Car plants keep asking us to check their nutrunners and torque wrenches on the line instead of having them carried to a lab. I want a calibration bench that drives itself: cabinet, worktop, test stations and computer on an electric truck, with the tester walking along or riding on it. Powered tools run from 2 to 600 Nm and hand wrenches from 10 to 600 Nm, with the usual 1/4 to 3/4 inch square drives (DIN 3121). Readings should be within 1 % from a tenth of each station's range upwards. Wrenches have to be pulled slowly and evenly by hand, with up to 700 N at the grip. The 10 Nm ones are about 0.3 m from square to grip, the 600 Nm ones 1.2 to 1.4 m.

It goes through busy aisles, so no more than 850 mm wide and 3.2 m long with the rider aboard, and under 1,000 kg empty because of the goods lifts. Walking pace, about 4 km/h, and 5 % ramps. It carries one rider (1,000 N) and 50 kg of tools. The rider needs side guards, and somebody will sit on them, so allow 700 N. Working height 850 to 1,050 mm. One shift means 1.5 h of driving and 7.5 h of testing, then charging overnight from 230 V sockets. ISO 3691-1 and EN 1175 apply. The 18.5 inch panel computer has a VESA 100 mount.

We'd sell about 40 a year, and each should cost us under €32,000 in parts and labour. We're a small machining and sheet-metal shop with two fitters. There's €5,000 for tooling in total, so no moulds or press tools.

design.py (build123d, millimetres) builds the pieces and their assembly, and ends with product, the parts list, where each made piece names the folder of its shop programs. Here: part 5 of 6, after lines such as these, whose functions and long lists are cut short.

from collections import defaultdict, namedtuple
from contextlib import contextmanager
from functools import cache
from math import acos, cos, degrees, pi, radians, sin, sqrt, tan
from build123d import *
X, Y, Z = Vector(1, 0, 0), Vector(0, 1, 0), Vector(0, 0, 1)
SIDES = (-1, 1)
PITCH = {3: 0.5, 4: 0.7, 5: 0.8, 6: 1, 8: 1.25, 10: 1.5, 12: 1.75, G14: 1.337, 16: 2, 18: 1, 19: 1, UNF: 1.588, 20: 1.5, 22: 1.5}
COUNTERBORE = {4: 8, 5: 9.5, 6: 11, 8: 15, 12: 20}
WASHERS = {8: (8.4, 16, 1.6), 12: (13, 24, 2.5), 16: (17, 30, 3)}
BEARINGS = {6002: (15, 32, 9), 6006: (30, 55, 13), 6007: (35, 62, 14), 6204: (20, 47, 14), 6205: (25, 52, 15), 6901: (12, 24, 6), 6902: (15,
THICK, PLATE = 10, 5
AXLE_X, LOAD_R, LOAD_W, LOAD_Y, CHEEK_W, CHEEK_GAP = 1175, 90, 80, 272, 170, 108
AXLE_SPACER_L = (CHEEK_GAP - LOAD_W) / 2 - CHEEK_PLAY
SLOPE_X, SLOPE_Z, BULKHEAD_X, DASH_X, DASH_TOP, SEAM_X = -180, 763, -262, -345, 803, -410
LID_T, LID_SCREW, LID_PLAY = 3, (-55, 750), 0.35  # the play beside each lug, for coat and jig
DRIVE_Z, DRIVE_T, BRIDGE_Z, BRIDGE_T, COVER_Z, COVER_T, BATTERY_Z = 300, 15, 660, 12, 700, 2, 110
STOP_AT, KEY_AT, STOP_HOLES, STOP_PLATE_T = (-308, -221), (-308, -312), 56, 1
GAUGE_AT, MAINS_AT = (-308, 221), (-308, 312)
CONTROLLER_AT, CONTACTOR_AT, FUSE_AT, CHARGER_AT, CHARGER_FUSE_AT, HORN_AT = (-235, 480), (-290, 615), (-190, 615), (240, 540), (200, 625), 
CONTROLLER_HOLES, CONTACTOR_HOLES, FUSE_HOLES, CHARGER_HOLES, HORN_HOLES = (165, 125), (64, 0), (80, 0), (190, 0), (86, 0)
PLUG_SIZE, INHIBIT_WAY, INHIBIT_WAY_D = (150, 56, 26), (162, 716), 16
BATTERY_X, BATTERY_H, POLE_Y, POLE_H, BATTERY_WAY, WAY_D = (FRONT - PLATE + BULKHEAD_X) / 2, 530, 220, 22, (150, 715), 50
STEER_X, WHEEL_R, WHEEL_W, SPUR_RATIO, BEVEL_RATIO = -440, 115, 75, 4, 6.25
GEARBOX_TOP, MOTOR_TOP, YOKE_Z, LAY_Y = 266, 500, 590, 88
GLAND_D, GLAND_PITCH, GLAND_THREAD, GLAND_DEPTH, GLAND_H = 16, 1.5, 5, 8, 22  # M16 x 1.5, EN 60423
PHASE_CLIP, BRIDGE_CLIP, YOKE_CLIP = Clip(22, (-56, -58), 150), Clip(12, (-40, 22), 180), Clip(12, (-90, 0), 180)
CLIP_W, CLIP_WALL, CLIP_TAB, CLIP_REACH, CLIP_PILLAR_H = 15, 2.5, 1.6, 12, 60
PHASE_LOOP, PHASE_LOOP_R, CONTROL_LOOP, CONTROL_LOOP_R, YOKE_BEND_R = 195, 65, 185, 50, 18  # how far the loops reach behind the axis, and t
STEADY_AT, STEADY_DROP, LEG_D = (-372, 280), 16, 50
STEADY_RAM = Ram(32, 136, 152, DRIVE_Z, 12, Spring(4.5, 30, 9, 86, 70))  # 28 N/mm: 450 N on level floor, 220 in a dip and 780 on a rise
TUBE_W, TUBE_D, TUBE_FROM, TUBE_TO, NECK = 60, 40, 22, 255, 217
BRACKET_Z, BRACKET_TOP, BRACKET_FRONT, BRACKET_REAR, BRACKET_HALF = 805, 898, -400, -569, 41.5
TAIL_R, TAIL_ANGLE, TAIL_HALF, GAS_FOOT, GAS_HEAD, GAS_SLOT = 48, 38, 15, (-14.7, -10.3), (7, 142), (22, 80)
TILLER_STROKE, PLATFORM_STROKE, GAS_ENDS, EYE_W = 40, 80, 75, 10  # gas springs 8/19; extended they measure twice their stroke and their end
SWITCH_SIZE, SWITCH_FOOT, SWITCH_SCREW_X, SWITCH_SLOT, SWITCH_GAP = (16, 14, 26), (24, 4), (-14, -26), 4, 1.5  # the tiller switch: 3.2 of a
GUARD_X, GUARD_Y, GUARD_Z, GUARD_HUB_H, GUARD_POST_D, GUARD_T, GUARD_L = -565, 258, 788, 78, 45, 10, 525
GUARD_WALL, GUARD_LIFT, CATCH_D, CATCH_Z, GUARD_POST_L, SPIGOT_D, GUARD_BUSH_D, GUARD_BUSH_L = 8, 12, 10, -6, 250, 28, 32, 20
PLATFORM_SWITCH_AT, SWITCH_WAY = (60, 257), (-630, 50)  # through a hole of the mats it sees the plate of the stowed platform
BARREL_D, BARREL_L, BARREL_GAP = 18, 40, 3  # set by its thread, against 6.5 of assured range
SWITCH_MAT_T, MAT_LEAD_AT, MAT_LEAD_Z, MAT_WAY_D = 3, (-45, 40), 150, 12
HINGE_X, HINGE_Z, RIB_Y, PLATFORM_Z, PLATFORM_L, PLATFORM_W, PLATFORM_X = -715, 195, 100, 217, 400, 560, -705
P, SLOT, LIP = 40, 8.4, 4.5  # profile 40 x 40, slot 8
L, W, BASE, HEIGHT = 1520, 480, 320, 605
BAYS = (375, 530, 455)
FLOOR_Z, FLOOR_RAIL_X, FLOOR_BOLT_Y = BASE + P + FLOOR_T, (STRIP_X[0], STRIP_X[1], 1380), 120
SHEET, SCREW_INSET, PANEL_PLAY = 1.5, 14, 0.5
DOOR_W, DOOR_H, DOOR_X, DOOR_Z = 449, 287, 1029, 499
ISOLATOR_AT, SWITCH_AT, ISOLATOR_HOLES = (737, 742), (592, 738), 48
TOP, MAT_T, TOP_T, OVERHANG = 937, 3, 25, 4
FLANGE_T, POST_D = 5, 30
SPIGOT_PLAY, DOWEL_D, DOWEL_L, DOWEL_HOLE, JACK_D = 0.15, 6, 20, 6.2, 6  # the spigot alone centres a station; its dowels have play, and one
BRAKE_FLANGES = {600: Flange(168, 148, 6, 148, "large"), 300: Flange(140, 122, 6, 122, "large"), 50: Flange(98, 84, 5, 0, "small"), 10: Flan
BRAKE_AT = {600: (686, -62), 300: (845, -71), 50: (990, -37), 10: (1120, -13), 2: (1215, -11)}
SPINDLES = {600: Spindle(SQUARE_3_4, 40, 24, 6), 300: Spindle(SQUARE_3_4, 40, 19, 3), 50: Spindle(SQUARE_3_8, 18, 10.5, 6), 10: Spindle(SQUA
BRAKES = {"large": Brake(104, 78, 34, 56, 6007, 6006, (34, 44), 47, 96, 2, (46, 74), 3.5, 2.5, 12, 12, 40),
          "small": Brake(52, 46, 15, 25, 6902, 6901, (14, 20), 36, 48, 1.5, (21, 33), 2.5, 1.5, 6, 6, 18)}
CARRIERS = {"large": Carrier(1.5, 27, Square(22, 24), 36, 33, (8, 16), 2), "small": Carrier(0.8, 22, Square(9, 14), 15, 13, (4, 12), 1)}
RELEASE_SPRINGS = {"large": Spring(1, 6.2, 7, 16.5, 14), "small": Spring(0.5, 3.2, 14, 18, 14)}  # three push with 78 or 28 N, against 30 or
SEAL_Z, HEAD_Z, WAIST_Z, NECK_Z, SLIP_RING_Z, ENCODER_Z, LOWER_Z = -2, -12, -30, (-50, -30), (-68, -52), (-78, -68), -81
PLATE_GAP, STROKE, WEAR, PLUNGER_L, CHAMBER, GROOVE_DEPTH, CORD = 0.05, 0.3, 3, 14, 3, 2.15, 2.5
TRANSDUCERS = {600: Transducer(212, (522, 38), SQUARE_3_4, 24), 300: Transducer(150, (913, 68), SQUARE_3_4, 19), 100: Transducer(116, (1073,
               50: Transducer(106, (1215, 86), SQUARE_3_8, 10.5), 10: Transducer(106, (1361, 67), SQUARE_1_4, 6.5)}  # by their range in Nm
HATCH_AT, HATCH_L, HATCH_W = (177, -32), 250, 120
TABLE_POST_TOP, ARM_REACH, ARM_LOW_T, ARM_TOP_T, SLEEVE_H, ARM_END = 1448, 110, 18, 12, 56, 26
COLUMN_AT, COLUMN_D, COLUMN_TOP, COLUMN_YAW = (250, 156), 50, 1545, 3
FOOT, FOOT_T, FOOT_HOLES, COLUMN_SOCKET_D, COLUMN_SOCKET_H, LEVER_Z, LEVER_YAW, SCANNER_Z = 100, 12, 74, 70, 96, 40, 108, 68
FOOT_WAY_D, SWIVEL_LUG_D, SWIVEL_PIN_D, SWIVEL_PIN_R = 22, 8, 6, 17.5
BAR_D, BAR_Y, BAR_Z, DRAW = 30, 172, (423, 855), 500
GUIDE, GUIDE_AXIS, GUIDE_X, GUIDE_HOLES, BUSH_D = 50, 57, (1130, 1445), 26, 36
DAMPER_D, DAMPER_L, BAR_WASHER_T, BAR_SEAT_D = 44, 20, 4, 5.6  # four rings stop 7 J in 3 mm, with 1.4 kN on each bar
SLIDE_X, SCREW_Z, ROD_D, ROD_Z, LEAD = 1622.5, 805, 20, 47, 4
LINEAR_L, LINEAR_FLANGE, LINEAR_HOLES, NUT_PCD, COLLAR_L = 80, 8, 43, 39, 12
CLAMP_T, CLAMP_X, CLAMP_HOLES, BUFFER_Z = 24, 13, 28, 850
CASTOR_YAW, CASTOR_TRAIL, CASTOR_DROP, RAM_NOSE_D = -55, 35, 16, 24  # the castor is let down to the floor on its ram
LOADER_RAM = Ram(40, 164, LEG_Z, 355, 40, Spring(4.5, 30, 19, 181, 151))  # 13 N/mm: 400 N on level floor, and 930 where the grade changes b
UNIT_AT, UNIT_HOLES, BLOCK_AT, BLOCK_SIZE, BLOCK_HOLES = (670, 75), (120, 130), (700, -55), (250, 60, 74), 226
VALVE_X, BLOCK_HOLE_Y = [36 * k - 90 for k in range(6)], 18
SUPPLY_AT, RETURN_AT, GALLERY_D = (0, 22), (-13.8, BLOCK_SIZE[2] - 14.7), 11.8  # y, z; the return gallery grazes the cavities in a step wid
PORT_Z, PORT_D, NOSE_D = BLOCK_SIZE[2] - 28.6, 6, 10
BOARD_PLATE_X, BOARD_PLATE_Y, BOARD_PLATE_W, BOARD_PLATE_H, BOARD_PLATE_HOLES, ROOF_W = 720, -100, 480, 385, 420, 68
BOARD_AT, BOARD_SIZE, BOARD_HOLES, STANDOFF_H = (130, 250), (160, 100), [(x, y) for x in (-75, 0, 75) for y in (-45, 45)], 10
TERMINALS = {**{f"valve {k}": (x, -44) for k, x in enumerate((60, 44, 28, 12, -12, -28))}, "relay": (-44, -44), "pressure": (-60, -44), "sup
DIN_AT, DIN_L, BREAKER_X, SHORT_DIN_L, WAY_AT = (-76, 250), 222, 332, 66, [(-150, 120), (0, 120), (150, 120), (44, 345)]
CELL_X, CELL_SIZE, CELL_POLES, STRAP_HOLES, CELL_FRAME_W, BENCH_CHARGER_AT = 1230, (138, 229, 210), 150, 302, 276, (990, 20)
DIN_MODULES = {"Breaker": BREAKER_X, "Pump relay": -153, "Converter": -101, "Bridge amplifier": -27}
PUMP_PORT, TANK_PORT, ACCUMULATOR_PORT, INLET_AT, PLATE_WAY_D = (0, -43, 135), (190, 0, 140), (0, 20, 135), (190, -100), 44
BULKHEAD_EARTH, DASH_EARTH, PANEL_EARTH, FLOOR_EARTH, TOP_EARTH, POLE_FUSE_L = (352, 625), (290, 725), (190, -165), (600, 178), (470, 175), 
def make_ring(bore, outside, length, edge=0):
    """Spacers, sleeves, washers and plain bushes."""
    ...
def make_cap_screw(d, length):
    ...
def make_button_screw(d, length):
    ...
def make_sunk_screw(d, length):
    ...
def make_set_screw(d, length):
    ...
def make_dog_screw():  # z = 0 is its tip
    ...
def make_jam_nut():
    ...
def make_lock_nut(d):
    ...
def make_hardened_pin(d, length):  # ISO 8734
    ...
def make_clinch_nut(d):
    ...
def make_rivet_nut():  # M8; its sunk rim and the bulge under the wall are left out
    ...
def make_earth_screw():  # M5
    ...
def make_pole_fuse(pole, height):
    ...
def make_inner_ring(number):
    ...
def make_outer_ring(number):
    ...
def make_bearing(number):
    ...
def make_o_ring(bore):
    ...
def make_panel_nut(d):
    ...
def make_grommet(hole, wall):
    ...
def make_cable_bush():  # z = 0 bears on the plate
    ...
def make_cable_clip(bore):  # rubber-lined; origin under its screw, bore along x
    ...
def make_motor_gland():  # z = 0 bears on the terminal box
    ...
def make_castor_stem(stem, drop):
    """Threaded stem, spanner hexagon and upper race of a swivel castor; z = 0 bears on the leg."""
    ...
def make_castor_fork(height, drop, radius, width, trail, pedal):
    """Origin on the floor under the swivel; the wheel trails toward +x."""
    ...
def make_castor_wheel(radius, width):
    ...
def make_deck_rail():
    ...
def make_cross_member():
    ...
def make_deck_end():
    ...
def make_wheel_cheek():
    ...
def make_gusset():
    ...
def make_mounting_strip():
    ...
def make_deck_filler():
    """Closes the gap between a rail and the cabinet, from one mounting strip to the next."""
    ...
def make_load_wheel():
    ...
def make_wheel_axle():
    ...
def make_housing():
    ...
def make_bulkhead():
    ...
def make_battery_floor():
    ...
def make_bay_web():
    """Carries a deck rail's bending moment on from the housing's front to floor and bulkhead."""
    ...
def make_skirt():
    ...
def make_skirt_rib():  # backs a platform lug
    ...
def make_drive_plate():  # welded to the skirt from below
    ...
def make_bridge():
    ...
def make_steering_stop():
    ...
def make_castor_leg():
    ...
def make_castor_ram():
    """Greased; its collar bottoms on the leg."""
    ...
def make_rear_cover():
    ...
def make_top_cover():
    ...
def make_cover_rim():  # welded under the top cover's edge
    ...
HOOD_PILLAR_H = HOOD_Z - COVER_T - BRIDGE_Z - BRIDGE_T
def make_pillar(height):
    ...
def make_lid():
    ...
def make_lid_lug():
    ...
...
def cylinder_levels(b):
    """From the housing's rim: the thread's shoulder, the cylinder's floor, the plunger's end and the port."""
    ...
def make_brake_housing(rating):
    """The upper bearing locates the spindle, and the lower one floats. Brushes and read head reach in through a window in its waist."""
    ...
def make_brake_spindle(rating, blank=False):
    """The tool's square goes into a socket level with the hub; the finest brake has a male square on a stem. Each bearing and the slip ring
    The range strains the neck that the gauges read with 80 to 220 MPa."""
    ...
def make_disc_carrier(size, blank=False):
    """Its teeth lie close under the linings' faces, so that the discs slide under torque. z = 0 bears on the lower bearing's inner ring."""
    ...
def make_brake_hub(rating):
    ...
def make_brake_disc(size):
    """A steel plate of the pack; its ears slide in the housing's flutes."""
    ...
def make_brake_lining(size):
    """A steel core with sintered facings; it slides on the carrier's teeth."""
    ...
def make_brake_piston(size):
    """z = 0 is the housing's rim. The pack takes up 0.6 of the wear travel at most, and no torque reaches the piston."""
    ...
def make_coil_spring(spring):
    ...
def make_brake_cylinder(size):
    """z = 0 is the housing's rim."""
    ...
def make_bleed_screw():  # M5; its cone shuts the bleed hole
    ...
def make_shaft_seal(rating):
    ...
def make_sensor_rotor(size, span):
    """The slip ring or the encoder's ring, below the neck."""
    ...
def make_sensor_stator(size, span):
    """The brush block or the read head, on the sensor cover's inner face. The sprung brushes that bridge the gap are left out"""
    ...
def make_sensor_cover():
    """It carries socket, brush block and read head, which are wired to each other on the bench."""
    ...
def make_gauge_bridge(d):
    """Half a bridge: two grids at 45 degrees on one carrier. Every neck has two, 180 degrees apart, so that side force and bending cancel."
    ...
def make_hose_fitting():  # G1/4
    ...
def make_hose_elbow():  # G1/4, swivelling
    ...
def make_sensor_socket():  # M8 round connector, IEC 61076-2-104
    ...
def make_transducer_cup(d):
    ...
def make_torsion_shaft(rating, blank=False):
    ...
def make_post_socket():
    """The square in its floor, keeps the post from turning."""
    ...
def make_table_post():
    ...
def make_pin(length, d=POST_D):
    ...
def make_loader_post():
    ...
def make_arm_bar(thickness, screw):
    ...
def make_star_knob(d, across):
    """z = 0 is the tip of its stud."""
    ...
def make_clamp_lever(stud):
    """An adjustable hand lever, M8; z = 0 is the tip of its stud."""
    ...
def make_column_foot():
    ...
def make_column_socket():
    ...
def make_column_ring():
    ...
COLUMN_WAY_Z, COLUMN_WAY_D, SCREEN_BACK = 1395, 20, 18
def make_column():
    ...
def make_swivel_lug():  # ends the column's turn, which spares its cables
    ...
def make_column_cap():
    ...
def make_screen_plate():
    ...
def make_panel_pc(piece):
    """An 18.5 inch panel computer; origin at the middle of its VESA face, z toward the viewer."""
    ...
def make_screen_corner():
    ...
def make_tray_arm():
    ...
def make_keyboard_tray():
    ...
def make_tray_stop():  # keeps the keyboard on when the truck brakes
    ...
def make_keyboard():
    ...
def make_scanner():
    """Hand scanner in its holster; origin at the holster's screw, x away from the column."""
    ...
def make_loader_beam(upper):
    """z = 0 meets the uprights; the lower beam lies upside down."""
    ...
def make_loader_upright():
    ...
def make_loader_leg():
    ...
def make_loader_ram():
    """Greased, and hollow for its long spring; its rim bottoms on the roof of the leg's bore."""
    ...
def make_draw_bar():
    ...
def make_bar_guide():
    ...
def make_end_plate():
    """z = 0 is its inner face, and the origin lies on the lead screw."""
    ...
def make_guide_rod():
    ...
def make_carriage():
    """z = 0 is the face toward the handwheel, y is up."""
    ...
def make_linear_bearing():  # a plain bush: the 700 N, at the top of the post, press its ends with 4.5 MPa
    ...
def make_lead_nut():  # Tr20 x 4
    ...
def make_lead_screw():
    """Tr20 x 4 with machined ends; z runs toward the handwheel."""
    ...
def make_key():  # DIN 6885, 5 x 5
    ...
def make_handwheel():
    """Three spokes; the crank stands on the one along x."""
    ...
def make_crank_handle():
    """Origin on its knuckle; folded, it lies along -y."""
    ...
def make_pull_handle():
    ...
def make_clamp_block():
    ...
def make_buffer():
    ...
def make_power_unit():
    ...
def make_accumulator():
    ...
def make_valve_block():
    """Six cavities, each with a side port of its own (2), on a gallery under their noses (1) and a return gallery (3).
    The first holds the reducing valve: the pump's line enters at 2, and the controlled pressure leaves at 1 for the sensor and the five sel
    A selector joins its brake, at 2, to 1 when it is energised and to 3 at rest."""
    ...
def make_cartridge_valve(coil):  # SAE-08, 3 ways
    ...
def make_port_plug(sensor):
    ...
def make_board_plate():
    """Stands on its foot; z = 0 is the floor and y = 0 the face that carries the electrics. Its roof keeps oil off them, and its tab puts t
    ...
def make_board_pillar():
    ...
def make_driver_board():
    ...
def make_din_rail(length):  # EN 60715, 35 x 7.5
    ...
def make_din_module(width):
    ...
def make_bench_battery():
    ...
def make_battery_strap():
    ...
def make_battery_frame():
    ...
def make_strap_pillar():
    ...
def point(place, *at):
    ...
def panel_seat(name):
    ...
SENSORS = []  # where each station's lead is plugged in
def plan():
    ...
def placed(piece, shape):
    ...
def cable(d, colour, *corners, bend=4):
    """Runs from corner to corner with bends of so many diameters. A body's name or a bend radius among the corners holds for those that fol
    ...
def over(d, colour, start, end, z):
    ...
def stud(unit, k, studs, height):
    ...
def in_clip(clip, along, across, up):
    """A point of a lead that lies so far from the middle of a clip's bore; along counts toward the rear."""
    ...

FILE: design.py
def plan_steering_loops(phases, pins):
    """Seven fine-stranded leads for flexing duty cross to the steered unit. They are clipped under the bridge, close to the steering axis, and bow out
    behind the motor in loops that swing with it to either lock. Nothing ties or holds a loop between the bridge's clip and the gland or the yoke's clip."""
    rear = STEER_X - PHASE_LOOP
    for at, gland, (across, up) in zip(phases, GLANDS, ((-5, -2.9), (0, 5.8), (5, -2.9))):  # in trefoil through their clip
        end = gland + X * (STEER_X + GLAND_DEPTH)
        entry, out = in_clip(PHASE_CLIP, -34 - across * tan(radians(30)), across, up), in_clip(PHASE_CLIP, 30, across, up)
        cable(10, "orange", at, at - X * 50, (entry.X + across, at.Y, entry.Z), entry, PHASE_LOOP_R, out, "steering", (rear, end.Y, out.Z), (rear, end.Y, end.Z), end)

    def control_loop(pin, across, up):
        """The control leads pass the shaft on the far side, away from the phases; in the yoke's clip the bundle lies upside down."""
        top, low, rear = in_clip(BRIDGE_CLIP, 0, across, -up), in_clip(YOKE_CLIP, 0, across, up), STEER_X - CONTROL_LOOP + up
        return pin, pin + Z * (24 + across), (STEER_X + 70 + 3 * across, top.Y, top.Z), top - X * 10, "steering", CONTROL_LOOP_R, (rear, top.Y, top.Z - 16), (rear, low.Y, low.Z), YOKE_BEND_R

    sensor, brake, head, switch = (-2.6, -2.1), (2.6, -2.1), (0, 2.9), (4.2, 1.4)  # their places in the yoke's clip
    at = in_clip(YOKE_CLIP, -26, *sensor)
    cable(5, "black", *control_loop(pins[5], *sensor), at, (at.X, at.Y, MOTOR_TOP))
    cable(5, "black", *control_loop(pins[4], *brake), in_clip(YOKE_CLIP, -40, *brake))
    tiller = [Vector(x, -18, z) for x, z in (on_tiller(8, TUBE_FROM - 4), on_tiller(-6, GAS_HEAD[1] - 30), on_tiller(-6, TUBE_TO))]
    at = in_clip(YOKE_CLIP, -26, *head)
    cable(6, "black", *control_loop(pins[7], *head), at, 24, (at.X, at.Y, 569), (STEER_X - 9, 0, 569), (STEER_X - 9, 0, 700), (STEER_X, -9, 770), (STEER_X, -9, BRACKET_Z + 14), (STEER_X - 45, -18, BRACKET_Z + 24), "tiller", *tiller)
    at = in_clip(YOKE_CLIP, -28, *switch)
    cable(3, "black", *control_loop(pins[6], *switch), at, 24, (at.X, at.Y, 569), 12, (STEER_X - 7, 8, 569), (STEER_X - 7, 8, BRACKET_Z + 12), TILLER_SWITCH_AT + Vector(30, 0, 12), TILLER_SWITCH_AT + Vector(SWITCH_SIZE[0] / 2, 0, 12))


def plan_truck_cables():
    poles = [Vector(BATTERY_X, y, BATTERY_Z + BATTERY_H + POLE_H) for y in (POLE_FUSE_L - 10 - POLE_Y, POLE_Y)]
    plug = lambda x, y: Vector(BATTERY_X + x, y, BATTERY_Z + BATTERY_H + PLUG_SIZE[2])
    way_y, way_z = BATTERY_WAY
    dash_x, level = STOP_AT[0], way_z + 8
    switch = [Vector(*STOP_AT, DASH_TOP - LID_T - 68) + Y * s * 18 for s in SIDES]
    fuse, charger_fuse, contactor, charger = ([stud(unit, k, 2, height) for k in (0, 1)] for unit, height in (("Control fuse", 25), ("Charger fuse", 25), ("Main contactor", 60), ("Traction charger", 65)))
    plus, minus, *phases = [stud("Traction controller", k, 5, 62) for k in range(5)]
    pins = [Vector(BULKHEAD_X - PLATE - 36, CONTROLLER_AT[0] + 15 * k - 52, CONTROLLER_AT[1] + 63) for k in range(8)]
    inner = [p + X * 9 for p in pins]
    for s, pole, colour in zip(SIDES, poles, ("red", "black")):
        over(10, colour, pole, plug(45, s * 13), level)
    cable(10, "red", plug(-20, -13), plug(-20, -13) + Z * (level - plug(0, 0).Z), (BATTERY_X - 20, -way_y, level), (dash_x + 15, -way_y, level), switch[1] + Vector(0, 6, 4))
    cable(10, "red", switch[0], switch[0] - Z * 45, (-380, switch[0].Y, 687), (-380, contactor[1].Y, contactor[1].Z), contactor[1])
    cable(10, "red", contactor[0], contactor[0] - X * 48, plus - X * 46, plus)
    cable(10, "black", plug(-20, 13), plug(-20, 13) + Z * (level - plug(0, 0).Z), (BATTERY_X - 20, way_y, level), (dash_x, way_y, level), (dash_x, way_y, 635), (dash_x, -115, 635), (dash_x, -115, 385), (-385, minus.Y, 385), minus - X * 46, minus)
    cable(4, "red", contactor[1] + Vector(5, 6, 0), contactor[1] + Vector(5, 74, 0), fuse[0])
    cable(4, "red", fuse[1], fuse[1] - X * 16, (fuse[1].X - 16, fuse[1].Y, 690), (-288, -239, 690), (KEY_AT[0], KEY_AT[1] + 7, 690), (KEY_AT[0], KEY_AT[1] + 7, DASH_TOP - 42))
    plan_steering_loops(phases, pins)
    cable(4, "black", pins[1], pins[1] + Z * 44)
    cable(4, "black", (KEY_AT[0], KEY_AT[1] - 4, DASH_TOP - 42), (KEY_AT[0], KEY_AT[1] - 4, 700), (-360, -328, 680), (-360, -328, 565), pins[0] + Z * 22, pins[0])
    cable(4, "black", (*GAUGE_AT, DASH_TOP - 35), (*GAUGE_AT, 690), (-290, GAUGE_AT[1] - 30, 648), (-290, -240, 648), pins[3] + Z * 30, pins[3])
    cable(7, "black", (*MAINS_AT, DASH_TOP - 35), (*MAINS_AT, CHARGER_AT[1] + 65))
    cable(5, "red", charger[0], charger[0] - X * 24, (charger[0].X - 24, charger_fuse[1].Y, charger_fuse[1].Z), charger_fuse[1])
    for s, at, colour in zip(SIDES, (charger_fuse[0], charger[1]), ("red", "black")):
        y, z = way_y + s * 8, way_z - 10
        cable(5, colour, at, at - X * 28, *[(at.X - 28, at.Y, 645)] * (s > 0), (-330, y, z - 32), (-330, y, z), (BATTERY_X - 55 + 7 * s, y, z), (BATTERY_X - 55 + 7 * s, s * 13, z), plug(-55 + 7 * s, s * 13))
    x = inner[0].X
    for pin, at, z in ((inner[6], Vector(x, CHARGER_AT[0] - 86, 573), 573), (inner[7], Vector(x, HORN_AT[0] - 35, HORN_AT[1]), 565)):  # the charger's inhibit contact, and the horn
        cable(3, "black", pin, (x, pin.Y, z), *[(x, 100, z), (x, 100, at.Z)] * (at.Z != z), at)
    lead, way = Vector(BARREL_X + BARREL_L, *PLATFORM_SWITCH_AT), Vector(*SWITCH_WAY) + Vector(3, 7)
    cable(3, "black", lead, (way.X, way.Y, lead.Z), (way.X, way.Y, 332), (-620, -200, 332), (x, -345, 332), (x, -345, 565), inner[0] + Z * 22, inner[0])
    lead, way = Vector(PLATFORM_X, 0, PLATFORM_Z + PLATE) + Vector(*MAT_LEAD_AT), Vector(*SWITCH_WAY) - Y * 7  # the switch mat's lead bends on the hinge's axis
    cable(3, "black", "platform", lead, (lead.X, lead.Y, HINGE_Z), (HINGE_X, lead.Y, HINGE_Z), "chassis", (HINGE_X, lead.Y, MAT_LEAD_Z), (way.X, lead.Y, MAT_LEAD_Z), (way.X, way.Y, 338), (-625, -203, 338),
          (x - 6, -350, 338), (x - 6, -350, 575), inner[1] + Z * 32, inner[1])
    bench = Vector(*BENCH_CHARGER_AT, FLOOR_Z + 55) + Vector(-25, 50, 0)  # the bench charger's inhibit contact
    y, z = INHIBIT_WAY
    cable(3, "black", bench, (bench.X, bench.Y, 660), (bench.X, y, 660), (850, y, z), (x, y, z), (x, y + 4, 670), (x, 130, 600), (x, 100, 581), (x, inner[5].Y, 581), inner[5])
    earth = Vector(*MAINS_AT, DASH_TOP - 35)
    lugs = Vector(DASH_X + LID_T + 3, *DASH_EARTH), Vector(BULKHEAD_X - PLATE - 1, *BULKHEAD_EARTH)
    cable(3, "green", earth - Y * 7, earth + Vector(0, -7, -12), lugs[0] + Vector(3, 0, 14), lugs[0] + Z * 5.5)
    cable(3, "green", earth + Y * 7, earth + Vector(0, 7, -85), lugs[1] + Vector(-12, -20, 22), lugs[1] + Vector(0, -4, 4))


def plan_bench_cables():
    y, rail_z, lid = BOARD_PLATE_Y - 25, FLOOR_Z + DIN_AT[1], FLOOR_Z + CELL_SIZE[2] + 8
    breaker, relay, converter, amplifier = (Vector(BOARD_PLATE_X + x, y, rail_z) for x in DIN_MODULES.values())
    up, down = Z * 45, -Z * 45
    board = Vector(BOARD_PLATE_X + BOARD_AT[0], BOARD_PLATE_Y - STANDOFF_H - 6, FLOOR_Z + BOARD_AT[1])
    terminal = lambda name: board + Vector(TERMINALS[name][0], 0, TERMINALS[name][1] * 1.1)
    isolator = Vector(ISOLATOR_AT[0], -W / 2 + 40, ISOLATOR_AT[1])
    ways = [Vector(BOARD_PLATE_X + x, BOARD_PLATE_Y, FLOOR_Z + z) for x, z in WAY_AT]
    plus, link_a, minus, link_b = (Vector(CELL_X + s * CELL_SIZE[0] / 2, t * CELL_POLES / 2, lid) for s in SIDES for t in SIDES)

    over(6, "black", link_a, link_b, lid + 35)
    fused = plus - X * (POLE_FUSE_L - 8)
    for pole, colour, z in ((fused, "red", isolator.Z - 2), (minus, "black", isolator.Z - 18)):
        cable(6, colour, pole, (pole.X, pole.Y, z), (1100, isolator.Y + 15, z), (isolator.X + 25, isolator.Y + 15, z))
    over(9, "black", isolator + Z * 30, breaker + up, 815)
    for d, start, end, out, drop in ((6, breaker + X * 9, relay + X * 9, 20, 92), (5, breaker - X * 9, converter - X * 4, 20, 82), (5, converter + X * 4, amplifier - X * 30, 10, 67)):
        over(d, "black", start + down - Y * out, end + down - Y * out, rail_z - drop)
    start, end = amplifier + down + Vector(30, -14, 0), terminal("supply")
    cable(5, "black", start, start - Z * 24, (end.X + 45, start.Y, start.Z - 24), (end.X + 45, start.Y, rail_z + 80), (end.X, end.Y, rail_z + 80), end)
    over(4, "grey", amplifier + up + Vector(26, -19, 0), terminal("signal"), rail_z + 76)
    over(4, "grey", amplifier + up + Vector(36, -12, 0), terminal("USB"), rail_z + 66)
    over(3, "grey", relay + down + Vector(14, 12, 0), terminal("relay"), rail_z - 95)
    key = Vector(SWITCH_AT[0], -W / 2 + 40, SWITCH_AT[1])
    cable(4, "black", key, key + Y * 20, (key.X, -160, 684), (terminal("key").X, -160, 684), terminal("key") + Z * 14, terminal("key"))
    cable(9, "black", relay + down, (relay.X, y, ways[0].Z), (relay.X, -40, ways[0].Z), (relay.X, UNIT_AT[1] - 48, FLOOR_Z + 106))
    for s, start in zip(SIDES, (relay - X * 12, converter - X * 22)):  # to the pressure switch and the dump valve
        start, hole, end = start + down + Y * 6, ways[0] + Vector(s * 12, 0, 6), Vector(UNIT_AT[0] - 22, UNIT_AT[1] - 36 - s * 8, FLOOR_Z + 135)
        cable(4, "black", start, start - Z * 20, (hole.X, start.Y, hole.Z + 32), (hole.X, start.Y, hole.Z), (hole.X, -40, hole.Z), (hole.X, end.Y, end.Z + 40), end + Z * 40, end)
    block_at, (length, width, height) = Vector(*BLOCK_AT, FLOOR_Z), BLOCK_SIZE
    for k, x in enumerate(VALVE_X):
        start, hole, z = terminal(f"valve {k}"), ways[2] + X * (13 - 5.2 * k), FLOOR_Z + 215 - 7 * k
        cable(4, "black", start, start - Z * 12, (hole.X, start.Y - 3, hole.Z + 34), (hole.X, start.Y - 3, hole.Z), (hole.X, BLOCK_AT[1], hole.Z), (hole.X, BLOCK_AT[1], z), (BLOCK_AT[0] + x, BLOCK_AT[1], z), block_at + Vector(x, 0, height + (56 if k else 72)), bend=3.5)
    sensor = block_at + Vector(-length / 2 - 50, *SUPPLY_AT)
    cable(4, "grey", sensor, sensor - X * 22, (sensor.X - 22, -80, ways[1].Z - 16), (ways[1].X - 60, -80, ways[1].Z - 16), ways[1] + Y * 20, ways[1] - Y * 45, terminal("pressure") - Z * 40, terminal("pressure"))
    for k, at in enumerate(sorted(SENSORS, key=lambda p: p.X)):
        hole, pin = ways[3] + Vector(6 * (k // 2) - 12, 0, 8 * (k % 2) - 4), amplifier + up + Vector(34 - 7 * k, 14 - 5 * (k // 2), 0)
        z = hole.Z + (20 + 22 * k if at.X < hole.X else -10 - 5 * k)
        cable(4, "grey", at, at + Y * 14, (at.X, at.Y + 14, z), (hole.X, -20, z), (hole.X, -70, hole.Z), (hole.X, pin.Y - 6, hole.Z), (pin.X, pin.Y - 6, hole.Z), pin - Y * 6, bend=3.3)
    column = Pos(*COLUMN_AT) * Rot(0, 0, COLUMN_YAW)
    for s, start in zip(SIDES, (converter + up + Vector(-10, -14, 0), amplifier + up + Vector(-22, -8, 0))):
        z, low = 785 + 6 * s, 730 + 6 * s
        cable(5, "black", start, (start.X, start.Y, low), (460, start.Y, low), (460, start.Y, z), point(column, 0, 3 * s, z), "column", point(column, 0, 3 * s, COLUMN_WAY_Z), point(column, 90 + 6 * s, 3 * s, COLUMN_WAY_Z), point(column, 90 + 6 * s, -COLUMN_D / 2 - PLATE, COLUMN_WAY_Z))
    start, end = amplifier + up + Vector(-36, -20, 0), Vector(*HATCH_AT, TOP + MAT_T - 62)
    cable(5, "black", start, (start.X, start.Y, 712), (445, start.Y, 712), (445, start.Y, 765), (end.X, end.Y, 765), end)
    inlet_at, charger = point(panel_seat("Rear middle panel"), *INLET_AT, SHEET - 35), Vector(*BENCH_CHARGER_AT, FLOOR_Z)
    cable(7, "black", inlet_at, inlet_at - Y * 35, (charger.X, inlet_at.Y - 35, inlet_at.Z), (charger.X, charger.Y + 65, inlet_at.Z), charger + Vector(0, 65, 55))
    panel_earth, floor_earth, top_earth = point(panel_seat("Rear middle panel"), *PANEL_EARTH, -3), Vector(*FLOOR_EARTH, FLOOR_Z + 1.8), Vector(*TOP_EARTH, TOP - TOP_T - 1.8)
    cable(3, "green", inlet_at - Z * 7, inlet_at + Vector(0, -14, -7), inlet_at + Vector(0, -14, -35), panel_earth + Vector(0, -4, 20), panel_earth + Z * 5.5)
    cable(3, "green", inlet_at + Vector(-6, 0, -4), inlet_at + Vector(-6, -26, -4), (inlet_at.X - 6, floor_earth.Y, FLOOR_Z + 5), floor_earth - X * 5.5)
    cable(3, "green", inlet_at + Z * 7, inlet_at + Vector(0, -30, 7), (inlet_at.X, top_earth.Y, top_earth.Z - 4), top_earth + X * 5.5)
    for s, pole, colour in zip(SIDES, (fused + Vector(10, 4, 0), minus), ("red", "black")):
        start = charger + Vector(0, 13 * s, 65)
        cable(4, colour, start, (start.X, start.Y, lid + 12), pole + Vector(0, 40, 12), pole + Vector(0, 8, -3))
    ports = [block_at + Vector(x, width / 2 + 15, PORT_Z + 24) for x in VALVE_X]
    pump, tank = (Vector(*UNIT_AT, FLOOR_Z + 24) + at for at in (PUMP_PORT, TANK_PORT))
    over(8, "black", pump, ports[0], pump.Z + 45)
    back = block_at + Vector(length / 2 + 24, *RETURN_AT)
    cable(8, "black", back, back + X * 80, (back.X + 80, back.Y, tank.Z + 50), tank + Z * 50, tank)
    for k, (port, (rating, at)) in enumerate(zip(ports[1:], BRAKE_AT.items())):
        over(8, "black", port, Vector(*at, TOP + brake_levels(rating)[3] + cylinder_levels(brake_of(rating))[3] - 24), 680 - 14 * k)


if __name__ == "__main__":
    plan()
    assembly = Compound(children=[
        *placed("Housing", make_housing()),  # Housing
        *placed("Battery floor", make_battery_floor()),  # Battery floor
        *placed("Bay web", make_bay_web()),  # Bay web
        *placed("Bulkhead", make_bulkhead()),  # Bulkhead
        *placed("Drive plate", make_drive_plate()),  # Drive plate
        *placed("Castor leg", make_castor_leg()),  # Castor leg
        *placed("Skirt rib", make_skirt_rib()),  # Skirt rib
        *placed("Skirt", make_skirt()),  # Skirt
        *placed("Bridge", make_bridge()),  # Bridge
        *placed("Steering stop", make_steering_stop()),  # Steering stop
        *placed("Guard post", make_guard_post()),  # Guard post
        *placed("Platform lug", make_platform_lug()),  # Platform lug
        *placed("Spring anchor", make_spring_anchor()),  # Spring anchor
        *placed("Deck rail", make_deck_rail()),  # Deck rail
        *placed("Cross member", make_cross_member()),  # Cross member
        *placed("Deck end", make_deck_end()),  # Deck end
        *placed("Wheel cheek", make_wheel_cheek()),  # Wheel cheek
        *placed("Gusset", make_gusset()),  # Gusset
        *placed("Deck filler", make_deck_filler()),  # Deck filler
        *placed("Load wheel core", make_load_wheel()),  # Load wheel core
        *placed("Load tyre", make_ring(136, 2 * LOAD_R, LOAD_W, 3)),  # Load tyre
        *placed("Wheel spacer", make_ring(20.3, 27, LOAD_W - 2 * BEARINGS[6204][2], 0.5)),  # Wheel spacer
        *placed("Axle spacer", make_ring(20.3, 27, AXLE_SPACER_L, 0.5)),  # Axle spacer
        *placed("Wheel axle", make_wheel_axle()),  # Wheel axle
        *placed("Castor spring", make_coil_spring(STEADY_RAM.spring)),  # Castor spring
        *placed("Castor ram", make_castor_ram()),  # Castor ram
        *placed("Steady castor stem", make_castor_stem(16, STEADY_DROP)),  # Steady castor stem
        *placed("Steady castor fork", make_castor_fork(STEADY_RAM.seat, STEADY_DROP, 50, 40, 28, False)),  # Steady castor fork
        *placed("Steady castor wheel", make_castor_wheel(50, 40)),  # Steady castor wheel
        *placed("Gearbox case", make_gearbox()),  # Gearbox case
        *placed("Gearbox pinion", make_gearbox_pinion()),  # Gearbox pinion
        *placed("Gearbox layshaft", make_gearbox_layshaft()),  # Gearbox layshaft
        *placed("Gearbox output", make_gearbox_output()),  # Gearbox output
        *placed("Drive wheel", make_drive_wheel()),  # Drive wheel
        *placed("Slewing ring inner", make_slewing_ring(False)),  # Slewing ring inner
        *placed("Slewing ring outer", make_slewing_ring(True)),  # Slewing ring outer
        *placed("Motor stator", make_motor_stator()),  # Motor stator
        *placed("Motor rotor", make_motor_rotor()),  # Motor rotor
        *placed("Brake rotor", make_brake_rotor()),  # Brake rotor
        *placed("Motor brake", make_motor_brake()),  # Motor brake
        *placed("Yoke spacer", make_ring(10, 16, YOKE_Z - MOTOR_TOP)),  # Yoke spacer
        *placed("Yoke plate", make_yoke_plate()),  # Yoke plate
        *placed("Yoke hub", make_yoke_hub()),  # Yoke hub
        *placed("Cable bush", make_cable_bush()),  # Cable bush
        *placed("Phase cable clip", make_cable_clip(PHASE_CLIP.bore)),  # Phase cable clip
        *placed("Control cable clip", make_cable_clip(YOKE_CLIP.bore)),  # Control cable clip
        *placed("Clip screw, thread lock", make_cap_screw(6, 12)),  # Clip screw, thread lock
        *placed("Yoke pillar", make_pillar(CLIP_PILLAR_H)),  # Yoke pillar
        *placed("Motor gland", make_motor_gland()),  # Motor gland
        *placed("Flange bearing", make_flange_bearing()),  # Flange bearing
        *placed("Bearing insert", make_bearing_insert()),  # Bearing insert
        *placed("Traction controller", make_box_unit(CONTROLLER_HOLES, (150, 110, 62), 5, socket=120)),  # Traction controller
        *placed("Main contactor", make_box_unit(CONTACTOR_HOLES, (50, 56, 60), 2)),  # Main contactor
        *placed("Control fuse", make_box_unit(FUSE_HOLES, (64, 30, 25), 2)),  # Control fuse
        *placed("Main fuse", make_pole_fuse(22, POLE_H)),  # Main fuse
        *placed("Traction charger", make_box_unit(CHARGER_HOLES, (172, 130, 65), 2)),  # Traction charger
        *placed("Horn", make_box_unit(HORN_HOLES, (70, 70, 40), 2)),  # Horn
        *placed("Bulkhead grommet", make_grommet(WAY_D, PLATE)),  # Bulkhead grommet
        *placed("Earth screw", make_earth_screw()),  # Earth screw
        *placed("Dash", make_dash()),  # Dash
        *placed("Clinch nut M5", make_clinch_nut(5)),  # Clinch nut M5
        *placed("Stop switch", make_stop_switch()),  # Stop switch
        *placed("Stop plate", make_stop_plate()),  # Stop plate
        *placed("Stop button", make_stop_button()),  # Stop button
        *placed("Truck key switch", make_key_switch(True)),  # Truck key switch
        *placed("Panel nut M22", make_panel_nut(22)),  # Panel nut M22
        *placed("Battery gauge", make_battery_gauge()),  # Battery gauge
        *placed("Charging inlet", make_battery_gauge()),  # Charging inlet
        *placed("Traction battery", make_traction_battery()),  # Traction battery
        *placed("Battery plug", make_battery_plug()),  # Battery plug
        *placed("Charger fuse", make_box_unit(FUSE_HOLES, (64, 30, 25), 2)),  # Charger fuse
        *placed("Lid", make_lid()),  # Lid
        *placed("Lid lug", make_lid_lug()),  # Lid lug
        *placed("Hood pillar", make_pillar(HOOD_PILLAR_H)),  # Hood pillar
        *placed("Top cover", make_top_cover()),  # Top cover
        *placed("Cover rim", make_cover_rim()),  # Cover rim
        *placed("Wide washer M6", make_ring(6.4, 24, 2)),  # Wide washer M6
        *placed("Bracket base", make_bracket_base()),  # Bracket base
        *placed("Steering shaft", make_steering_shaft()),  # Steering shaft
        *placed("Bracket front", make_bracket_front()),  # Bracket front
        *placed("Tiller cheek", make_tiller_cheek()),  # Tiller cheek
        *placed("Bracket cap", make_bracket_cap()),  # Bracket cap
        *placed("Tiller switch", make_tiller_switch()),  # Tiller switch
        *placed("Spring spacer", make_ring(8.2, 14, GAS_SPACER)),  # Spring spacer
        *placed("Tiller tube", make_tiller_tube()),  # Tiller tube
        *placed("Nut plate", make_nut_plate()),  # Nut plate
        *placed("Tiller lug", make_tiller_lug()),  # Tiller lug
        *placed("Tiller bush", make_tiller_bush()),  # Tiller bush
        *placed("Gas spring tube", make_gas_tube(TILLER_STROKE)),  # Gas spring tube
        *placed("Gas spring rod", make_gas_rod(TILLER_STROKE)),  # Gas spring rod
        *placed("Hardened pin 8x20", make_hardened_pin(8, 20)),  # Hardened pin 8x20
        *placed("Hardened pin 8x60", make_hardened_pin(8, TUBE_W)),  # Hardened pin 8x60
        *placed("Hardened pin 12x80", make_hardened_pin(12, 80)),  # Hardened pin 12x80
        *placed("Tiller pin", make_tiller_pin()),  # Tiller pin
        *placed("Head face", make_head_face()),  # Head face
        *placed("Head grip", make_head_grip()),  # Head grip
        *placed("Belly pad", make_belly_pad()),  # Belly pad
        *placed("Horn pad", make_horn_pad()),  # Horn pad
        *placed("Head key", make_head_key()),  # Head key
        *placed("Throttle", make_throttle()),  # Throttle
        *placed("Guard bush", make_ring(SPIGOT_D + 0.12, GUARD_BUSH_D + 0.04, GUARD_BUSH_L)),  # Guard bush
        *placed("Guard spigot", make_guard_spigot()),  # Guard spigot
        *placed("Guard hub", make_guard_hub()),  # Guard hub
        *placed("Guard plate", make_guard_plate()),  # Guard plate
        *placed("Hardened pin 10x45", make_hardened_pin(CATCH_D, GUARD_POST_D)),  # Hardened pin 10x45
        *placed("Guard pad", make_guard_pad()),  # Guard pad
        *placed("Stop washer", make_ring(8.4, 40, 3)),  # Stop washer
        *placed("Platform switch", make_platform_switch()),  # Platform switch
        *placed("Panel nut M18", make_panel_nut(BARREL_D)),  # Panel nut M18
        *placed("Rear cover", make_rear_cover()),  # Rear cover
        *placed("Platform", make_platform(PLATE, PLATE_HOLES)),  # Platform
        *placed("Platform rib", make_platform_rib()),  # Platform rib
        *placed("Switch mat", make_platform(SWITCH_MAT_T, SWITCH_MAT_HOLES)),  # Switch mat
        *placed("Platform mat", make_platform(THICK, RING_MAT_HOLES)),  # Platform mat
        *placed("Friction washer", make_ring(12.4, 24, 1)),  # Friction washer
        *placed("Disc spring", make_ring(12.2, 25, DISC_SPRING_H)),  # Disc spring
        *placed("Platform spring tube", make_gas_tube(PLATFORM_STROKE)),  # Platform spring tube
        *placed("Platform spring rod", make_gas_rod(PLATFORM_STROKE)),  # Platform spring rod
        *placed("Rivet nut", make_rivet_nut()),  # Rivet nut
        *placed("Mounting strip", make_mounting_strip()),  # Mounting strip
        *placed("Long rail", make_long_rail()),  # Long rail
        *placed("Middle post", make_middle_post()),  # Middle post
        *placed("Drawer rail", make_profile(BAYS[0])),  # Drawer rail
        *placed("Door rail", make_profile(BAYS[2])),  # Door rail
        *placed("Floor rail", make_floor_rail()),  # Floor rail
        *placed("Corner post", make_corner_post()),  # Corner post
        *placed("End rail", make_profile(CROSS)),  # End rail
        *placed("Panel block", make_panel_block()),  # Panel block
        *placed("Truck end panel", make_panel("Truck end panel")),  # Truck end panel
        *placed("Panel grommet", make_grommet(INHIBIT_WAY_D, SHEET)),  # Panel grommet
        *placed("Floor plate", make_floor_plate()),  # Floor plate
        *placed("Bar guide", make_bar_guide()),  # Bar guide
        *placed("Lower bar bush", make_ring(BAR_D + 2, BUSH_D + 0.04, GUIDE)),  # Lower bar bush

        *placed("Bar bush", make_ring(BAR_D + 0.1, BUSH_D + 0.04, GUIDE)),  # Bar bush
        *placed("Hammer nut", make_hammer_nut()),  # Hammer nut
        *placed("Long strip", make_slot_strip(LONG)),  # Long strip
        *placed("Post strip", make_slot_strip(HEIGHT)),  # Post strip
        *placed("Hinge post strip", make_slot_strip(HEIGHT, tuple(z - BASE for z in HINGE_SCREW_Z))),  # Hinge post strip
        *placed("Buffer post strip", make_slot_strip(HEIGHT, (BUFFER_Z - BASE,))),  # Buffer post strip
        *placed("Middle strip", make_slot_strip(MIDDLE)),  # Middle strip
        *placed("Latch post strip", make_slot_strip(MIDDLE, tuple(z - BASE - P for z in LATCH_SCREW_Z))),  # Latch post strip
        *placed("Drawer rail strip", make_slot_strip(BAYS[0])),  # Drawer rail strip
        *placed("Door rail strip", make_slot_strip(BAYS[2])),  # Door rail strip
        *placed("End strip", make_slot_strip(CROSS)),  # End strip
        *placed("Clamp rail strip", make_slot_strip(CROSS, tuple(y + CROSS / 2 for y in CLAMP_SCREW_Y))),  # Clamp rail strip
        *placed("Drawer surround", make_drawer_surround()),  # Drawer surround
        *placed("Slide carrier", make_slide_carrier()),  # Slide carrier
        *placed("Slide outer", make_drawer_slide(False)),  # Slide outer
        *placed("Slide inner", make_drawer_slide(True)),  # Slide inner
        *placed("Drawer tray", make_drawer_tray()),  # Drawer tray
        *placed("Drawer front", make_drawer_front()),  # Drawer front
        *placed("Drawer back", make_drawer_back()),  # Drawer back
        *placed("Drawer pull", make_drawer_pull()),  # Drawer pull
        *placed("Cam lock", make_cam_lock()),  # Cam lock
        *placed("Panel nut M19", make_panel_nut(19)),  # Panel nut M19
        *placed("Lock cam", make_lock_cam()),  # Lock cam
        *placed("Power unit", make_power_unit()),  # Power unit
        *placed("Accumulator", make_accumulator()),  # Accumulator
        *placed("Hose fitting", make_hose_fitting()),  # Hose fitting
        *placed("Valve block", make_valve_block()),  # Valve block
        *placed("Proportional valve", make_cartridge_valve(62)),  # Proportional valve
        *placed("Selector valve", make_cartridge_valve(46)),  # Selector valve
        *placed("Hose elbow", make_hose_elbow()),  # Hose elbow
        *placed("Port plug", make_port_plug(False)),  # Port plug
        *placed("Pressure sensor", make_port_plug(True)),  # Pressure sensor
        *placed("Board plate", make_board_plate()),  # Board plate
        *placed("Clinch nut M4", make_clinch_nut(4)),  # Clinch nut M4
        *placed("Plate grommet", make_grommet(PLATE_WAY_D, 3)),  # Plate grommet
        *placed("Board pillar", make_board_pillar()),  # Board pillar
        *placed("Driver board", make_driver_board()),  # Driver board
        *placed("DIN rail", make_din_rail(DIN_L)),  # DIN rail
        *placed("Short DIN rail", make_din_rail(SHORT_DIN_L)),  # Short DIN rail
        *placed("Breaker", make_din_module(36)),  # Breaker
        *placed("Pump relay", make_din_module(36)),  # Pump relay
        *placed("Converter", make_din_module(64)),  # Converter
        *placed("Bridge amplifier", make_din_module(80)),  # Bridge amplifier
        *placed("Bench charger", make_box_unit(CHARGER_HOLES, (172, 80, 55), 2, 6)),  # Bench charger
        *placed("Battery frame", make_battery_frame()),  # Battery frame
        *placed("Strap pillar", make_strap_pillar()),  # Strap pillar
        *placed("Bench battery", make_bench_battery()),  # Bench battery
        *placed("Battery fuse", make_pole_fuse(16, 8)),  # Battery fuse
        *placed("Battery strap", make_battery_strap()),  # Battery strap
        *placed("Top plate", make_top_plate()),  # Top plate
        *placed("Worktop mat", make_worktop_mat()),  # Worktop mat
        *placed("Brake housing 600", make_brake_housing(600)),  # Brake housing 600
        *placed("Large spindle", make_brake_spindle(600)),  # Large spindle
        *placed("Large sensor rotor", make_sensor_rotor("large", SLIP_RING_Z)),  # Large sensor rotor
        *placed("Large sensor stator", make_sensor_stator("large", SLIP_RING_Z)),  # Large sensor stator
        *placed("Large encoder rotor", make_sensor_rotor("large", ENCODER_Z)),  # Large encoder rotor
        *placed("Large encoder stator", make_sensor_stator("large", ENCODER_Z)),  # Large encoder stator
        *placed("Large seal", make_shaft_seal(600)),  # Large seal
        *placed("Hub 600", make_brake_hub(600)),  # Hub 600
        *placed("Large disc carrier", make_disc_carrier("large")),  # Large disc carrier
        *placed("Sensor cover", make_sensor_cover()),  # Sensor cover
        *placed("Large lining", make_brake_lining("large")),  # Large lining
        *placed("Large disc", make_brake_disc("large")),  # Large disc
        *placed("Large piston", make_brake_piston("large")),  # Large piston
        *placed("Large piston seal", make_o_ring(BRAKES["large"].plunger - 2 * CORD)),  # Large piston seal
        *placed("Large release spring", make_coil_spring(RELEASE_SPRINGS["large"])),  # Large release spring
        *placed("Large cylinder", make_brake_cylinder("large")),  # Large cylinder
        *placed("Bleed screw", make_bleed_screw()),  # Bleed screw
        *placed("Sensor socket", make_sensor_socket()),  # Sensor socket
        *placed("Brake housing 300", make_brake_housing(300)),  # Brake housing 300
        *placed("Spindle 300", make_brake_spindle(300)),  # Spindle 300
        *placed("Hub 300", make_brake_hub(300)),  # Hub 300
        *placed("Brake housing 50", make_brake_housing(50)),  # Brake housing 50
        *placed("Small spindle", make_brake_spindle(50)),  # Small spindle
        *placed("Small sensor rotor", make_sensor_rotor("small", SLIP_RING_Z)),  # Small sensor rotor
        *placed("Small sensor stator", make_sensor_stator("small", SLIP_RING_Z)),  # Small sensor stator
        *placed("Small encoder rotor", make_sensor_rotor("small", ENCODER_Z)),  # Small encoder rotor
        *placed("Small encoder stator", make_sensor_stator("small", ENCODER_Z)),  # Small encoder stator
        *placed("Small seal", make_shaft_seal(50)),  # Small seal
        *placed("Hub 50", make_brake_hub(50)),  # Hub 50
        *placed("Small disc carrier", make_disc_carrier("small")),  # Small disc carrier
        *placed("Wide washer M4", make_ring(4.3, 12, CARRIERS["small"].washer)),  # Wide washer M4
        *placed("Small lining", make_brake_lining("small")),  # Small lining
        *placed("Small disc", make_brake_disc("small")),  # Small disc
        *placed("Small piston", make_brake_piston("small")),  # Small piston
        *placed("Small piston seal", make_o_ring(BRAKES["small"].plunger - 2 * CORD)),  # Small piston seal
        *placed("Small release spring", make_coil_spring(RELEASE_SPRINGS["small"])),  # Small release spring
        *placed("Small cylinder", make_brake_cylinder("small")),  # Small cylinder
        *placed("Brake housing 10", make_brake_housing(10)),  # Brake housing 10
        *placed("Spindle 10", make_brake_spindle(10)),  # Spindle 10
        *placed("Fine seal", make_shaft_seal(10)),  # Fine seal
        *placed("Hub 10", make_brake_hub(10)),  # Hub 10
        *placed("Brake housing 2", make_brake_housing(2)),  # Brake housing 2
        *placed("Waisted spindle", make_brake_spindle(2)),  # Waisted spindle
        *placed("Hub 2", make_brake_hub(2)),  # Hub 2
        *placed("Transducer cup 212", make_transducer_cup(212)),  # Transducer cup 212
        *placed("Large torsion shaft", make_torsion_shaft(600)),  # Large torsion shaft
        *placed("Large gauge bridge", make_gauge_bridge(SPINDLES[600].neck)),  # Large gauge bridge
        *placed("Gauge bridge 300", make_gauge_bridge(SPINDLES[300].neck)),  # Gauge bridge 300
        *placed("Gauge bridge 50", make_gauge_bridge(SPINDLES[50].neck)),  # Gauge bridge 50
        *placed("Gauge bridge 10", make_gauge_bridge(SPINDLES[10].neck)),  # Gauge bridge 10
        *placed("Gauge bridge 2", make_gauge_bridge(SPINDLES[2].neck)),  # Gauge bridge 2
        *placed("Wide washer M8", make_ring(8.4, 32, 2)),  # Wide washer M8
        *placed("Transducer cup 150", make_transducer_cup(150)),  # Transducer cup 150
        *placed("Torsion shaft 300", make_torsion_shaft(300)),  # Torsion shaft 300
        *placed("Transducer cup 116", make_transducer_cup(116)),  # Transducer cup 116
        *placed("Small torsion shaft", make_torsion_shaft(100)),  # Small torsion shaft
        *placed("Small gauge bridge", make_gauge_bridge(TRANSDUCERS[100].neck)),  # Small gauge bridge
        *placed("Wide washer M5", make_ring(5.3, 20, 2)),  # Wide washer M5
        *placed("Transducer cup 106", make_transducer_cup(106)),  # Transducer cup 106
        *placed("Torsion shaft 50", make_torsion_shaft(50)),  # Torsion shaft 50
        *placed("Torsion shaft 10", make_torsion_shaft(10)),  # Torsion shaft 10
        *placed("Post socket", make_post_socket()),  # Post socket
        *placed("Hatch box", make_hatch("box")),  # Hatch box
        *placed("Hatch brush", make_hatch("brush")),  # Hatch brush
        *placed("Hatch lid", make_hatch("lid")),  # Hatch lid
        *placed("Upper end panel", make_panel("Upper end panel")),  # Upper end panel
        *placed("Lower end panel", make_panel("Lower end panel")),  # Lower end panel
        *placed("Buffer", make_buffer()),  # Buffer
        *placed("Clamp block", make_clamp_block()),  # Clamp block
        *placed("Lower beam", make_loader_beam(False)),  # Lower beam
        *placed("Loader leg", make_loader_leg()),  # Loader leg
        *placed("Loader upright", make_loader_upright()),  # Loader upright
        *placed("Upper beam", make_loader_beam(True)),  # Upper beam
        *placed("Draw bar", make_draw_bar()),  # Draw bar
        *placed("Loader spring", make_coil_spring(LOADER_RAM.spring)),  # Loader spring
        *placed("Loader ram", make_loader_ram()),  # Loader ram
        *placed("Loader castor stem", make_castor_stem(16, CASTOR_DROP)),  # Loader castor stem
        *placed("Loader castor fork", make_castor_fork(LOADER_RAM.seat, CASTOR_DROP, 62.5, 30, CASTOR_TRAIL, True)),  # Loader castor fork
        *placed("Loader castor wheel", make_castor_wheel(62.5, 30)),  # Loader castor wheel
        *placed("Carriage", make_carriage()),  # Carriage
        *placed("Linear bearing", make_linear_bearing()),  # Linear bearing
        *placed("Lead nut", make_lead_nut()),  # Lead nut
        *placed("Lead screw", make_lead_screw()),  # Lead screw
        *placed("Guide rod", make_guide_rod()),  # Guide rod
        *placed("Rod collar", make_ring(ROD_D - 0.1, 34, COLLAR_L, 1)),  # Rod collar
        *placed("Bearing 7202 inner", make_inner_ring(7202)),  # Bearing 7202 inner
        *placed("Bearing 7202 outer", make_outer_ring(7202)),  # Bearing 7202 outer
        *placed("End plate", make_end_plate()),  # End plate
        *placed("Pull handle", make_pull_handle()),  # Pull handle
        *placed("Key", make_key()),  # Key
        *placed("Handwheel", make_handwheel()),  # Handwheel
        *placed("Crank handle", make_crank_handle()),  # Crank handle
        *placed("Bar damper", make_ring(BAR_D - 0.1, DAMPER_D, DAMPER_L, 1)),  # Bar damper
        *placed("Wide washer M12", make_ring(13.5, DAMPER_D, BAR_WASHER_T)),  # Wide washer M12
        *placed("Bar clamp lever", make_clamp_lever(63)),  # Bar clamp lever
        *placed("Loader post", make_loader_post()),  # Loader post
        *placed("Arm pin", make_pin(112)),  # Arm pin
        *placed("Lower arm bar", make_arm_bar(ARM_LOW_T, 8)),  # Lower arm bar
        *placed("Arm sleeve", make_ring(POST_D + 0.3, 40, SLEEVE_H - 0.4, 0.5)),  # Arm sleeve
        *placed("Upper arm bar", make_arm_bar(ARM_TOP_T, 6)),  # Upper arm bar
        *placed("Star knob M8", make_star_knob(8, 36)),  # Star knob M8
        *placed("Star knob M6", make_star_knob(6, 25)),  # Star knob M6
        *placed("Table post", make_table_post()),  # Table post
        *placed("Drawer bay panel", make_panel("Drawer bay panel")),  # Drawer bay panel
        *placed("Door bay panel", make_panel("Door bay panel")),  # Door bay panel
        *placed("Kick panel", make_panel("Kick panel")),  # Kick panel
        *placed("Rear drawer panel", make_panel("Rear drawer panel")),  # Rear drawer panel
        *placed("Rear door panel", make_panel("Rear door panel")),  # Rear door panel
        *placed("Switch panel", make_panel("Switch panel")),  # Switch panel
        *placed("Isolator body", make_isolator("body")),  # Isolator body
        *placed("Isolator plate", make_isolator("plate")),  # Isolator plate
        *placed("Isolator knob", make_isolator("knob")),  # Isolator knob
        *placed("Legend plate", make_legend_plate()),  # Legend plate
        *placed("Bench key switch", make_key_switch(False)),  # Bench key switch
        *placed("Rear middle panel", make_panel("Rear middle panel")),  # Rear middle panel
        *placed("Door stile", make_door_profile(DOOR_H)),  # Door stile
        *placed("Corner connector", make_corner_connector()),  # Corner connector
        *placed("Door frame rail", make_door_profile(DOOR_W)),  # Door frame rail
        *placed("Latch stile strip", make_slot_strip(DOOR_H, tuple(z - DOOR_Z for z in LATCH_SCREW_Z), mitred=True)),  # Latch stile strip
        *placed("Door frame strip", make_slot_strip(DOOR_W, mitred=True)),  # Door frame strip
        *placed("Hinge stile strip", make_slot_strip(DOOR_H, tuple(DOOR_Z + DOOR_H - z for z in HINGE_SCREW_Z), mitred=True)),  # Hinge stile strip
        *placed("Door panel", make_panel("Door panel")),  # Door panel
        *placed("Hinge leaf", make_door_hinge(False)),  # Hinge leaf
        *placed("Door leaf", make_door_hinge(True)),  # Door leaf
        *placed("Latch keeper", make_latch(False)),  # Latch keeper
        *placed("Door latch", make_latch(True)),  # Door latch
        *placed("Latch plug", make_pin(6, COUNTERBORE[6] + 0.04)),  # Latch plug
        *placed("Hinge cap", make_hinge_cap()),  # Hinge cap
        *placed("Nameplate", make_nameplate()),  # Nameplate
        *placed("Column foot", make_column_foot()),  # Column foot
        *placed("Column socket", make_column_socket()),  # Column socket
        *placed("Hardened pin 6x20", make_hardened_pin(6, 20)),  # Hardened pin 6x20
        *placed("Foot grommet", make_grommet(FOOT_WAY_D, FOOT_T)),  # Foot grommet
        *placed("Column ring", make_column_ring()),  # Column ring
        *placed("Column", make_column()),  # Column
        *placed("Swivel lug", make_swivel_lug()),  # Swivel lug
        *placed("Tray arm", make_tray_arm()),  # Tray arm
        *placed("Keyboard tray", make_keyboard_tray()),  # Keyboard tray
        *placed("Tray stop", make_tray_stop()),  # Tray stop
        *placed("Screen plate", make_screen_plate()),  # Screen plate
        *placed("Column cap", make_column_cap()),  # Column cap
        *placed("Column grommet", make_grommet(COLUMN_WAY_D, 7)),  # Column grommet
        *placed("Column clamp lever", make_clamp_lever(16)),  # Column clamp lever
        *placed("Computer case", make_panel_pc("case")),  # Computer case
        *placed("Computer bezel", make_panel_pc("bezel")),  # Computer bezel
        *placed("Display gasket", make_panel_pc("gasket")),  # Display gasket
        *placed("Display", make_panel_pc("display")),  # Display
        *placed("Screen corner", make_screen_corner()),  # Screen corner
        *placed("Keyboard", make_keyboard()),  # Keyboard
        *placed("Scanner", make_scanner()),  # Scanner
        *placed("Bearing 6002", make_bearing(6002)),  # Bearing 6002
        *placed("Bearing 6006 inner", make_inner_ring(6006)),  # Bearing 6006 inner
        *placed("Bearing 6006 outer", make_outer_ring(6006)),  # Bearing 6006 outer
        *placed("Bearing 6007 inner", make_inner_ring(6007)),  # Bearing 6007 inner
        *placed("Bearing 6007 outer", make_outer_ring(6007)),  # Bearing 6007 outer
        *placed("Bearing 6204 inner", make_inner_ring(6204)),  # Bearing 6204 inner
        *placed("Bearing 6204 outer", make_outer_ring(6204)),  # Bearing 6204 outer
        *placed("Bearing 6205", make_bearing(6205)),  # Bearing 6205
        *placed("Bearing 6901 inner", make_inner_ring(6901)),  # Bearing 6901 inner
        *placed("Bearing 6901 outer", make_outer_ring(6901)),  # Bearing 6901 outer
        *placed("Bearing 6902 inner", make_inner_ring(6902)),  # Bearing 6902 inner
        *placed("Bearing 6902 outer", make_outer_ring(6902)),  # Bearing 6902 outer
        *placed("Button screw M3x6", make_button_screw(3, 6)),  # Button screw M3x6
        *placed("Button screw M4x12", make_button_screw(4, 12)),  # Button screw M4x12
        *placed("Button screw M4x8", make_button_screw(4, 8)),  # Button screw M4x8
        *placed("Button screw M5x10", make_button_screw(5, 10)),  # Button screw M5x10
        *placed("Button screw M5x12", make_button_screw(5, 12)),  # Button screw M5x12
        *placed("Button screw M6x10", make_button_screw(6, 10)),  # Button screw M6x10
        *placed("Button screw M6x16", make_button_screw(6, 16)),  # Button screw M6x16
        *placed("Button screw M6x20", make_button_screw(6, 20)),  # Button screw M6x20
        *placed("Button screw M8x16", make_button_screw(8, 16)),  # Button screw M8x16
        *placed("Button screw M8x20", make_button_screw(8, 20)),  # Button screw M8x20
        *placed("Button screw M8x25", make_button_screw(8, 25)),  # Button screw M8x25
        *placed("Button screw M8x55", make_button_screw(8, 55)),  # Button screw M8x55
        *placed("Cap screw M10x25", make_cap_screw(10, 25)),  # Cap screw M10x25
        *placed("Cap screw M10x35", make_cap_screw(10, 35)),  # Cap screw M10x35
        *placed("Cap screw M12x20", make_cap_screw(12, 20)),  # Cap screw M12x20
        *placed("Cap screw M12x30", make_cap_screw(12, 30)),  # Cap screw M12x30
        *placed("Cap screw M12x40", make_cap_screw(12, 40)),  # Cap screw M12x40
        *placed("Cap screw M12x70", make_cap_screw(12, 70)),  # Cap screw M12x70
        *placed("Cap screw M4x12", make_cap_screw(4, 12)),  # Cap screw M4x12
        *placed("Cap screw M4x16", make_cap_screw(4, 16)),  # Cap screw M4x16
        *placed("Cap screw M5x12", make_cap_screw(5, 12)),  # Cap screw M5x12
        *placed("Cap screw M5x20", make_cap_screw(5, 20)),  # Cap screw M5x20
        *placed("Cap screw M5x55", make_cap_screw(5, 55)),  # Cap screw M5x55
        *placed("Cap screw M6x12", make_cap_screw(6, 12)),  # Cap screw M6x12
        *placed("Cap screw M6x16", make_cap_screw(6, 16)),  # Cap screw M6x16
        *placed("Cap screw M6x20", make_cap_screw(6, 20)),  # Cap screw M6x20
        *placed("Cap screw M6x25", make_cap_screw(6, 25)),  # Cap screw M6x25
        *placed("Cap screw M6x80", make_cap_screw(6, 80)),  # Cap screw M6x80
        *placed("Cap screw M8x12", make_cap_screw(8, 12)),  # Cap screw M8x12
        *placed("Cap screw M8x120", make_cap_screw(8, 120)),  # Cap screw M8x120
        *placed("Cap screw M8x16", make_cap_screw(8, 16)),  # Cap screw M8x16
        *placed("Cap screw M8x20", make_cap_screw(8, 20)),  # Cap screw M8x20
        *placed("Cap screw M8x30", make_cap_screw(8, 30)),  # Cap screw M8x30
        *placed("Cap screw M8x70", make_cap_screw(8, 70)),  # Cap screw M8x70
        *placed("Lock nut M12", make_lock_nut(12)),  # Lock nut M12
        *placed("Lock nut M16", make_lock_nut(16)),  # Lock nut M16
        *placed("Lock nut M8", make_lock_nut(8)),  # Lock nut M8
        *placed("Dog screw M8x20", make_dog_screw()),  # Dog screw M8x20
        *placed("Jam nut M8", make_jam_nut()),  # Jam nut M8
        *placed("Set screw M6x5", make_set_screw(JACK_D, FLANGE_T)),  # Set screw M6x5
        *placed("Sunk screw M3x10", make_sunk_screw(3, 10)),  # Sunk screw M3x10
        *placed("Sunk screw M4x12", make_sunk_screw(4, 12)),  # Sunk screw M4x12
        *placed("Sunk screw M5x16", make_sunk_screw(5, 16)),  # Sunk screw M5x16
        *placed("Sunk screw M6x16", make_sunk_screw(6, 16)),  # Sunk screw M6x16
        *placed("Sunk screw M8x25", make_sunk_screw(8, 25)),  # Sunk screw M8x25
        *placed("Washer M12", make_ring(*WASHERS[12])),  # Washer M12
        *placed("Washer M16", make_ring(*WASHERS[16])),  # Washer M16
        *placed("Washer M8", make_ring(*WASHERS[8])),  # Washer M8
    ])

    ORANGE, BLACK, LIGHT_GREY = "#f0560f paint", "black paint", "#d9dad6 paint"

    def male(d, start, end, pitch=None):
        return {"male": True, "d": d, "pitch": pitch or PITCH[d], "from": start, "to": end}

    def tapped(d, points, way, depth, pitch=None):
        return [{"male": False, "d": d, "pitch": pitch or PITCH[d], "from": Vector(p), "to": Vector(p) + way * depth} for p in points]

    def brake_thread(size, rim, outside):
        b = BRAKES[size]
        return [{"male": outside, "d": b.thread, "pitch": b.pitch, "from": (0, 0, rim + cylinder_levels(b)[0] - 4 * outside), "to": (0, 0, rim)}]

    def housing_thread(rating):
        return brake_thread(BRAKE_FLANGES[rating].size, brake_levels(rating)[3], True)

    # Truck rail: 24 V from the traction battery, 62 A running and 180 A peak, on 25 mm2: 125 A fuse on the pole, battery plug, stop switch, contactor, controller.
    #   From the contactor's live side a 10 A control fuse feeds the key switch, and the key the controller's logic. The controller then closes the contactor (0.5 A),
    #   drives the motor (three phases), its brake (1 A), the horn (1 A) and the gauge, and reads the motor's sensor bearing, the tiller switch,
    #   the platform switch, the switch mat, the tiller head (throttle, belly switch, horn key) and the inhibit contacts of both chargers, either of which blocks travel (EN 1175).
    #   It travels only while the mat bears a rider or the platform switch sees the platform stowed (ISO 3691-1); a broken lead reads as neither.
    #   The stop switch cuts all of them. The charger takes 230 V 3 A from its fused inlet and gives 20 A through a 30 A fuse to the plug. Dash and bulkhead are earthed.
    # Bench rail: 24 V from two batteries in series, 40 A fuse on the pole, isolator; then a 32 A breaker for the pump relay (21 A), and
    #   a 10 A breaker for converter, amplifier (0.3 A), driver board (4 A) and the dump valve (0.8 A), which is shut while the bench is on.
    #   The board drives five selector valves and the proportional valve, and reads the key switch, the pressure sensor and the battery's voltage,
    #   which the computer shows as a charge gauge, with a warning under 23 V. It enables the relay's coil,
    #   in series with which the power unit's pressure switch keeps the accumulator at 85 to 100 bar.
    #   The amplifier feeds and reads ten stations. Its signal lead gives the board torque and angle, from which the board sets the pressure;
    #   USB leads join it to the board, the hatch and the computer. The isolator drops all valves, which vents the brakes and the accumulator.
    # Computer rail: 19 V 3.2 A from the converter.
    #   The bench charger takes 230 V 0.7 A from its fused inlet and gives 5 A through a 10 A fuse on the pole. Rear panel, floor and top plate are earthed.
    # Oil: 100 bar from the power unit to the reducing valve, its controlled pressure through a selector and one hose to each brake, and a return to the tank.
    plan_truck_cables()
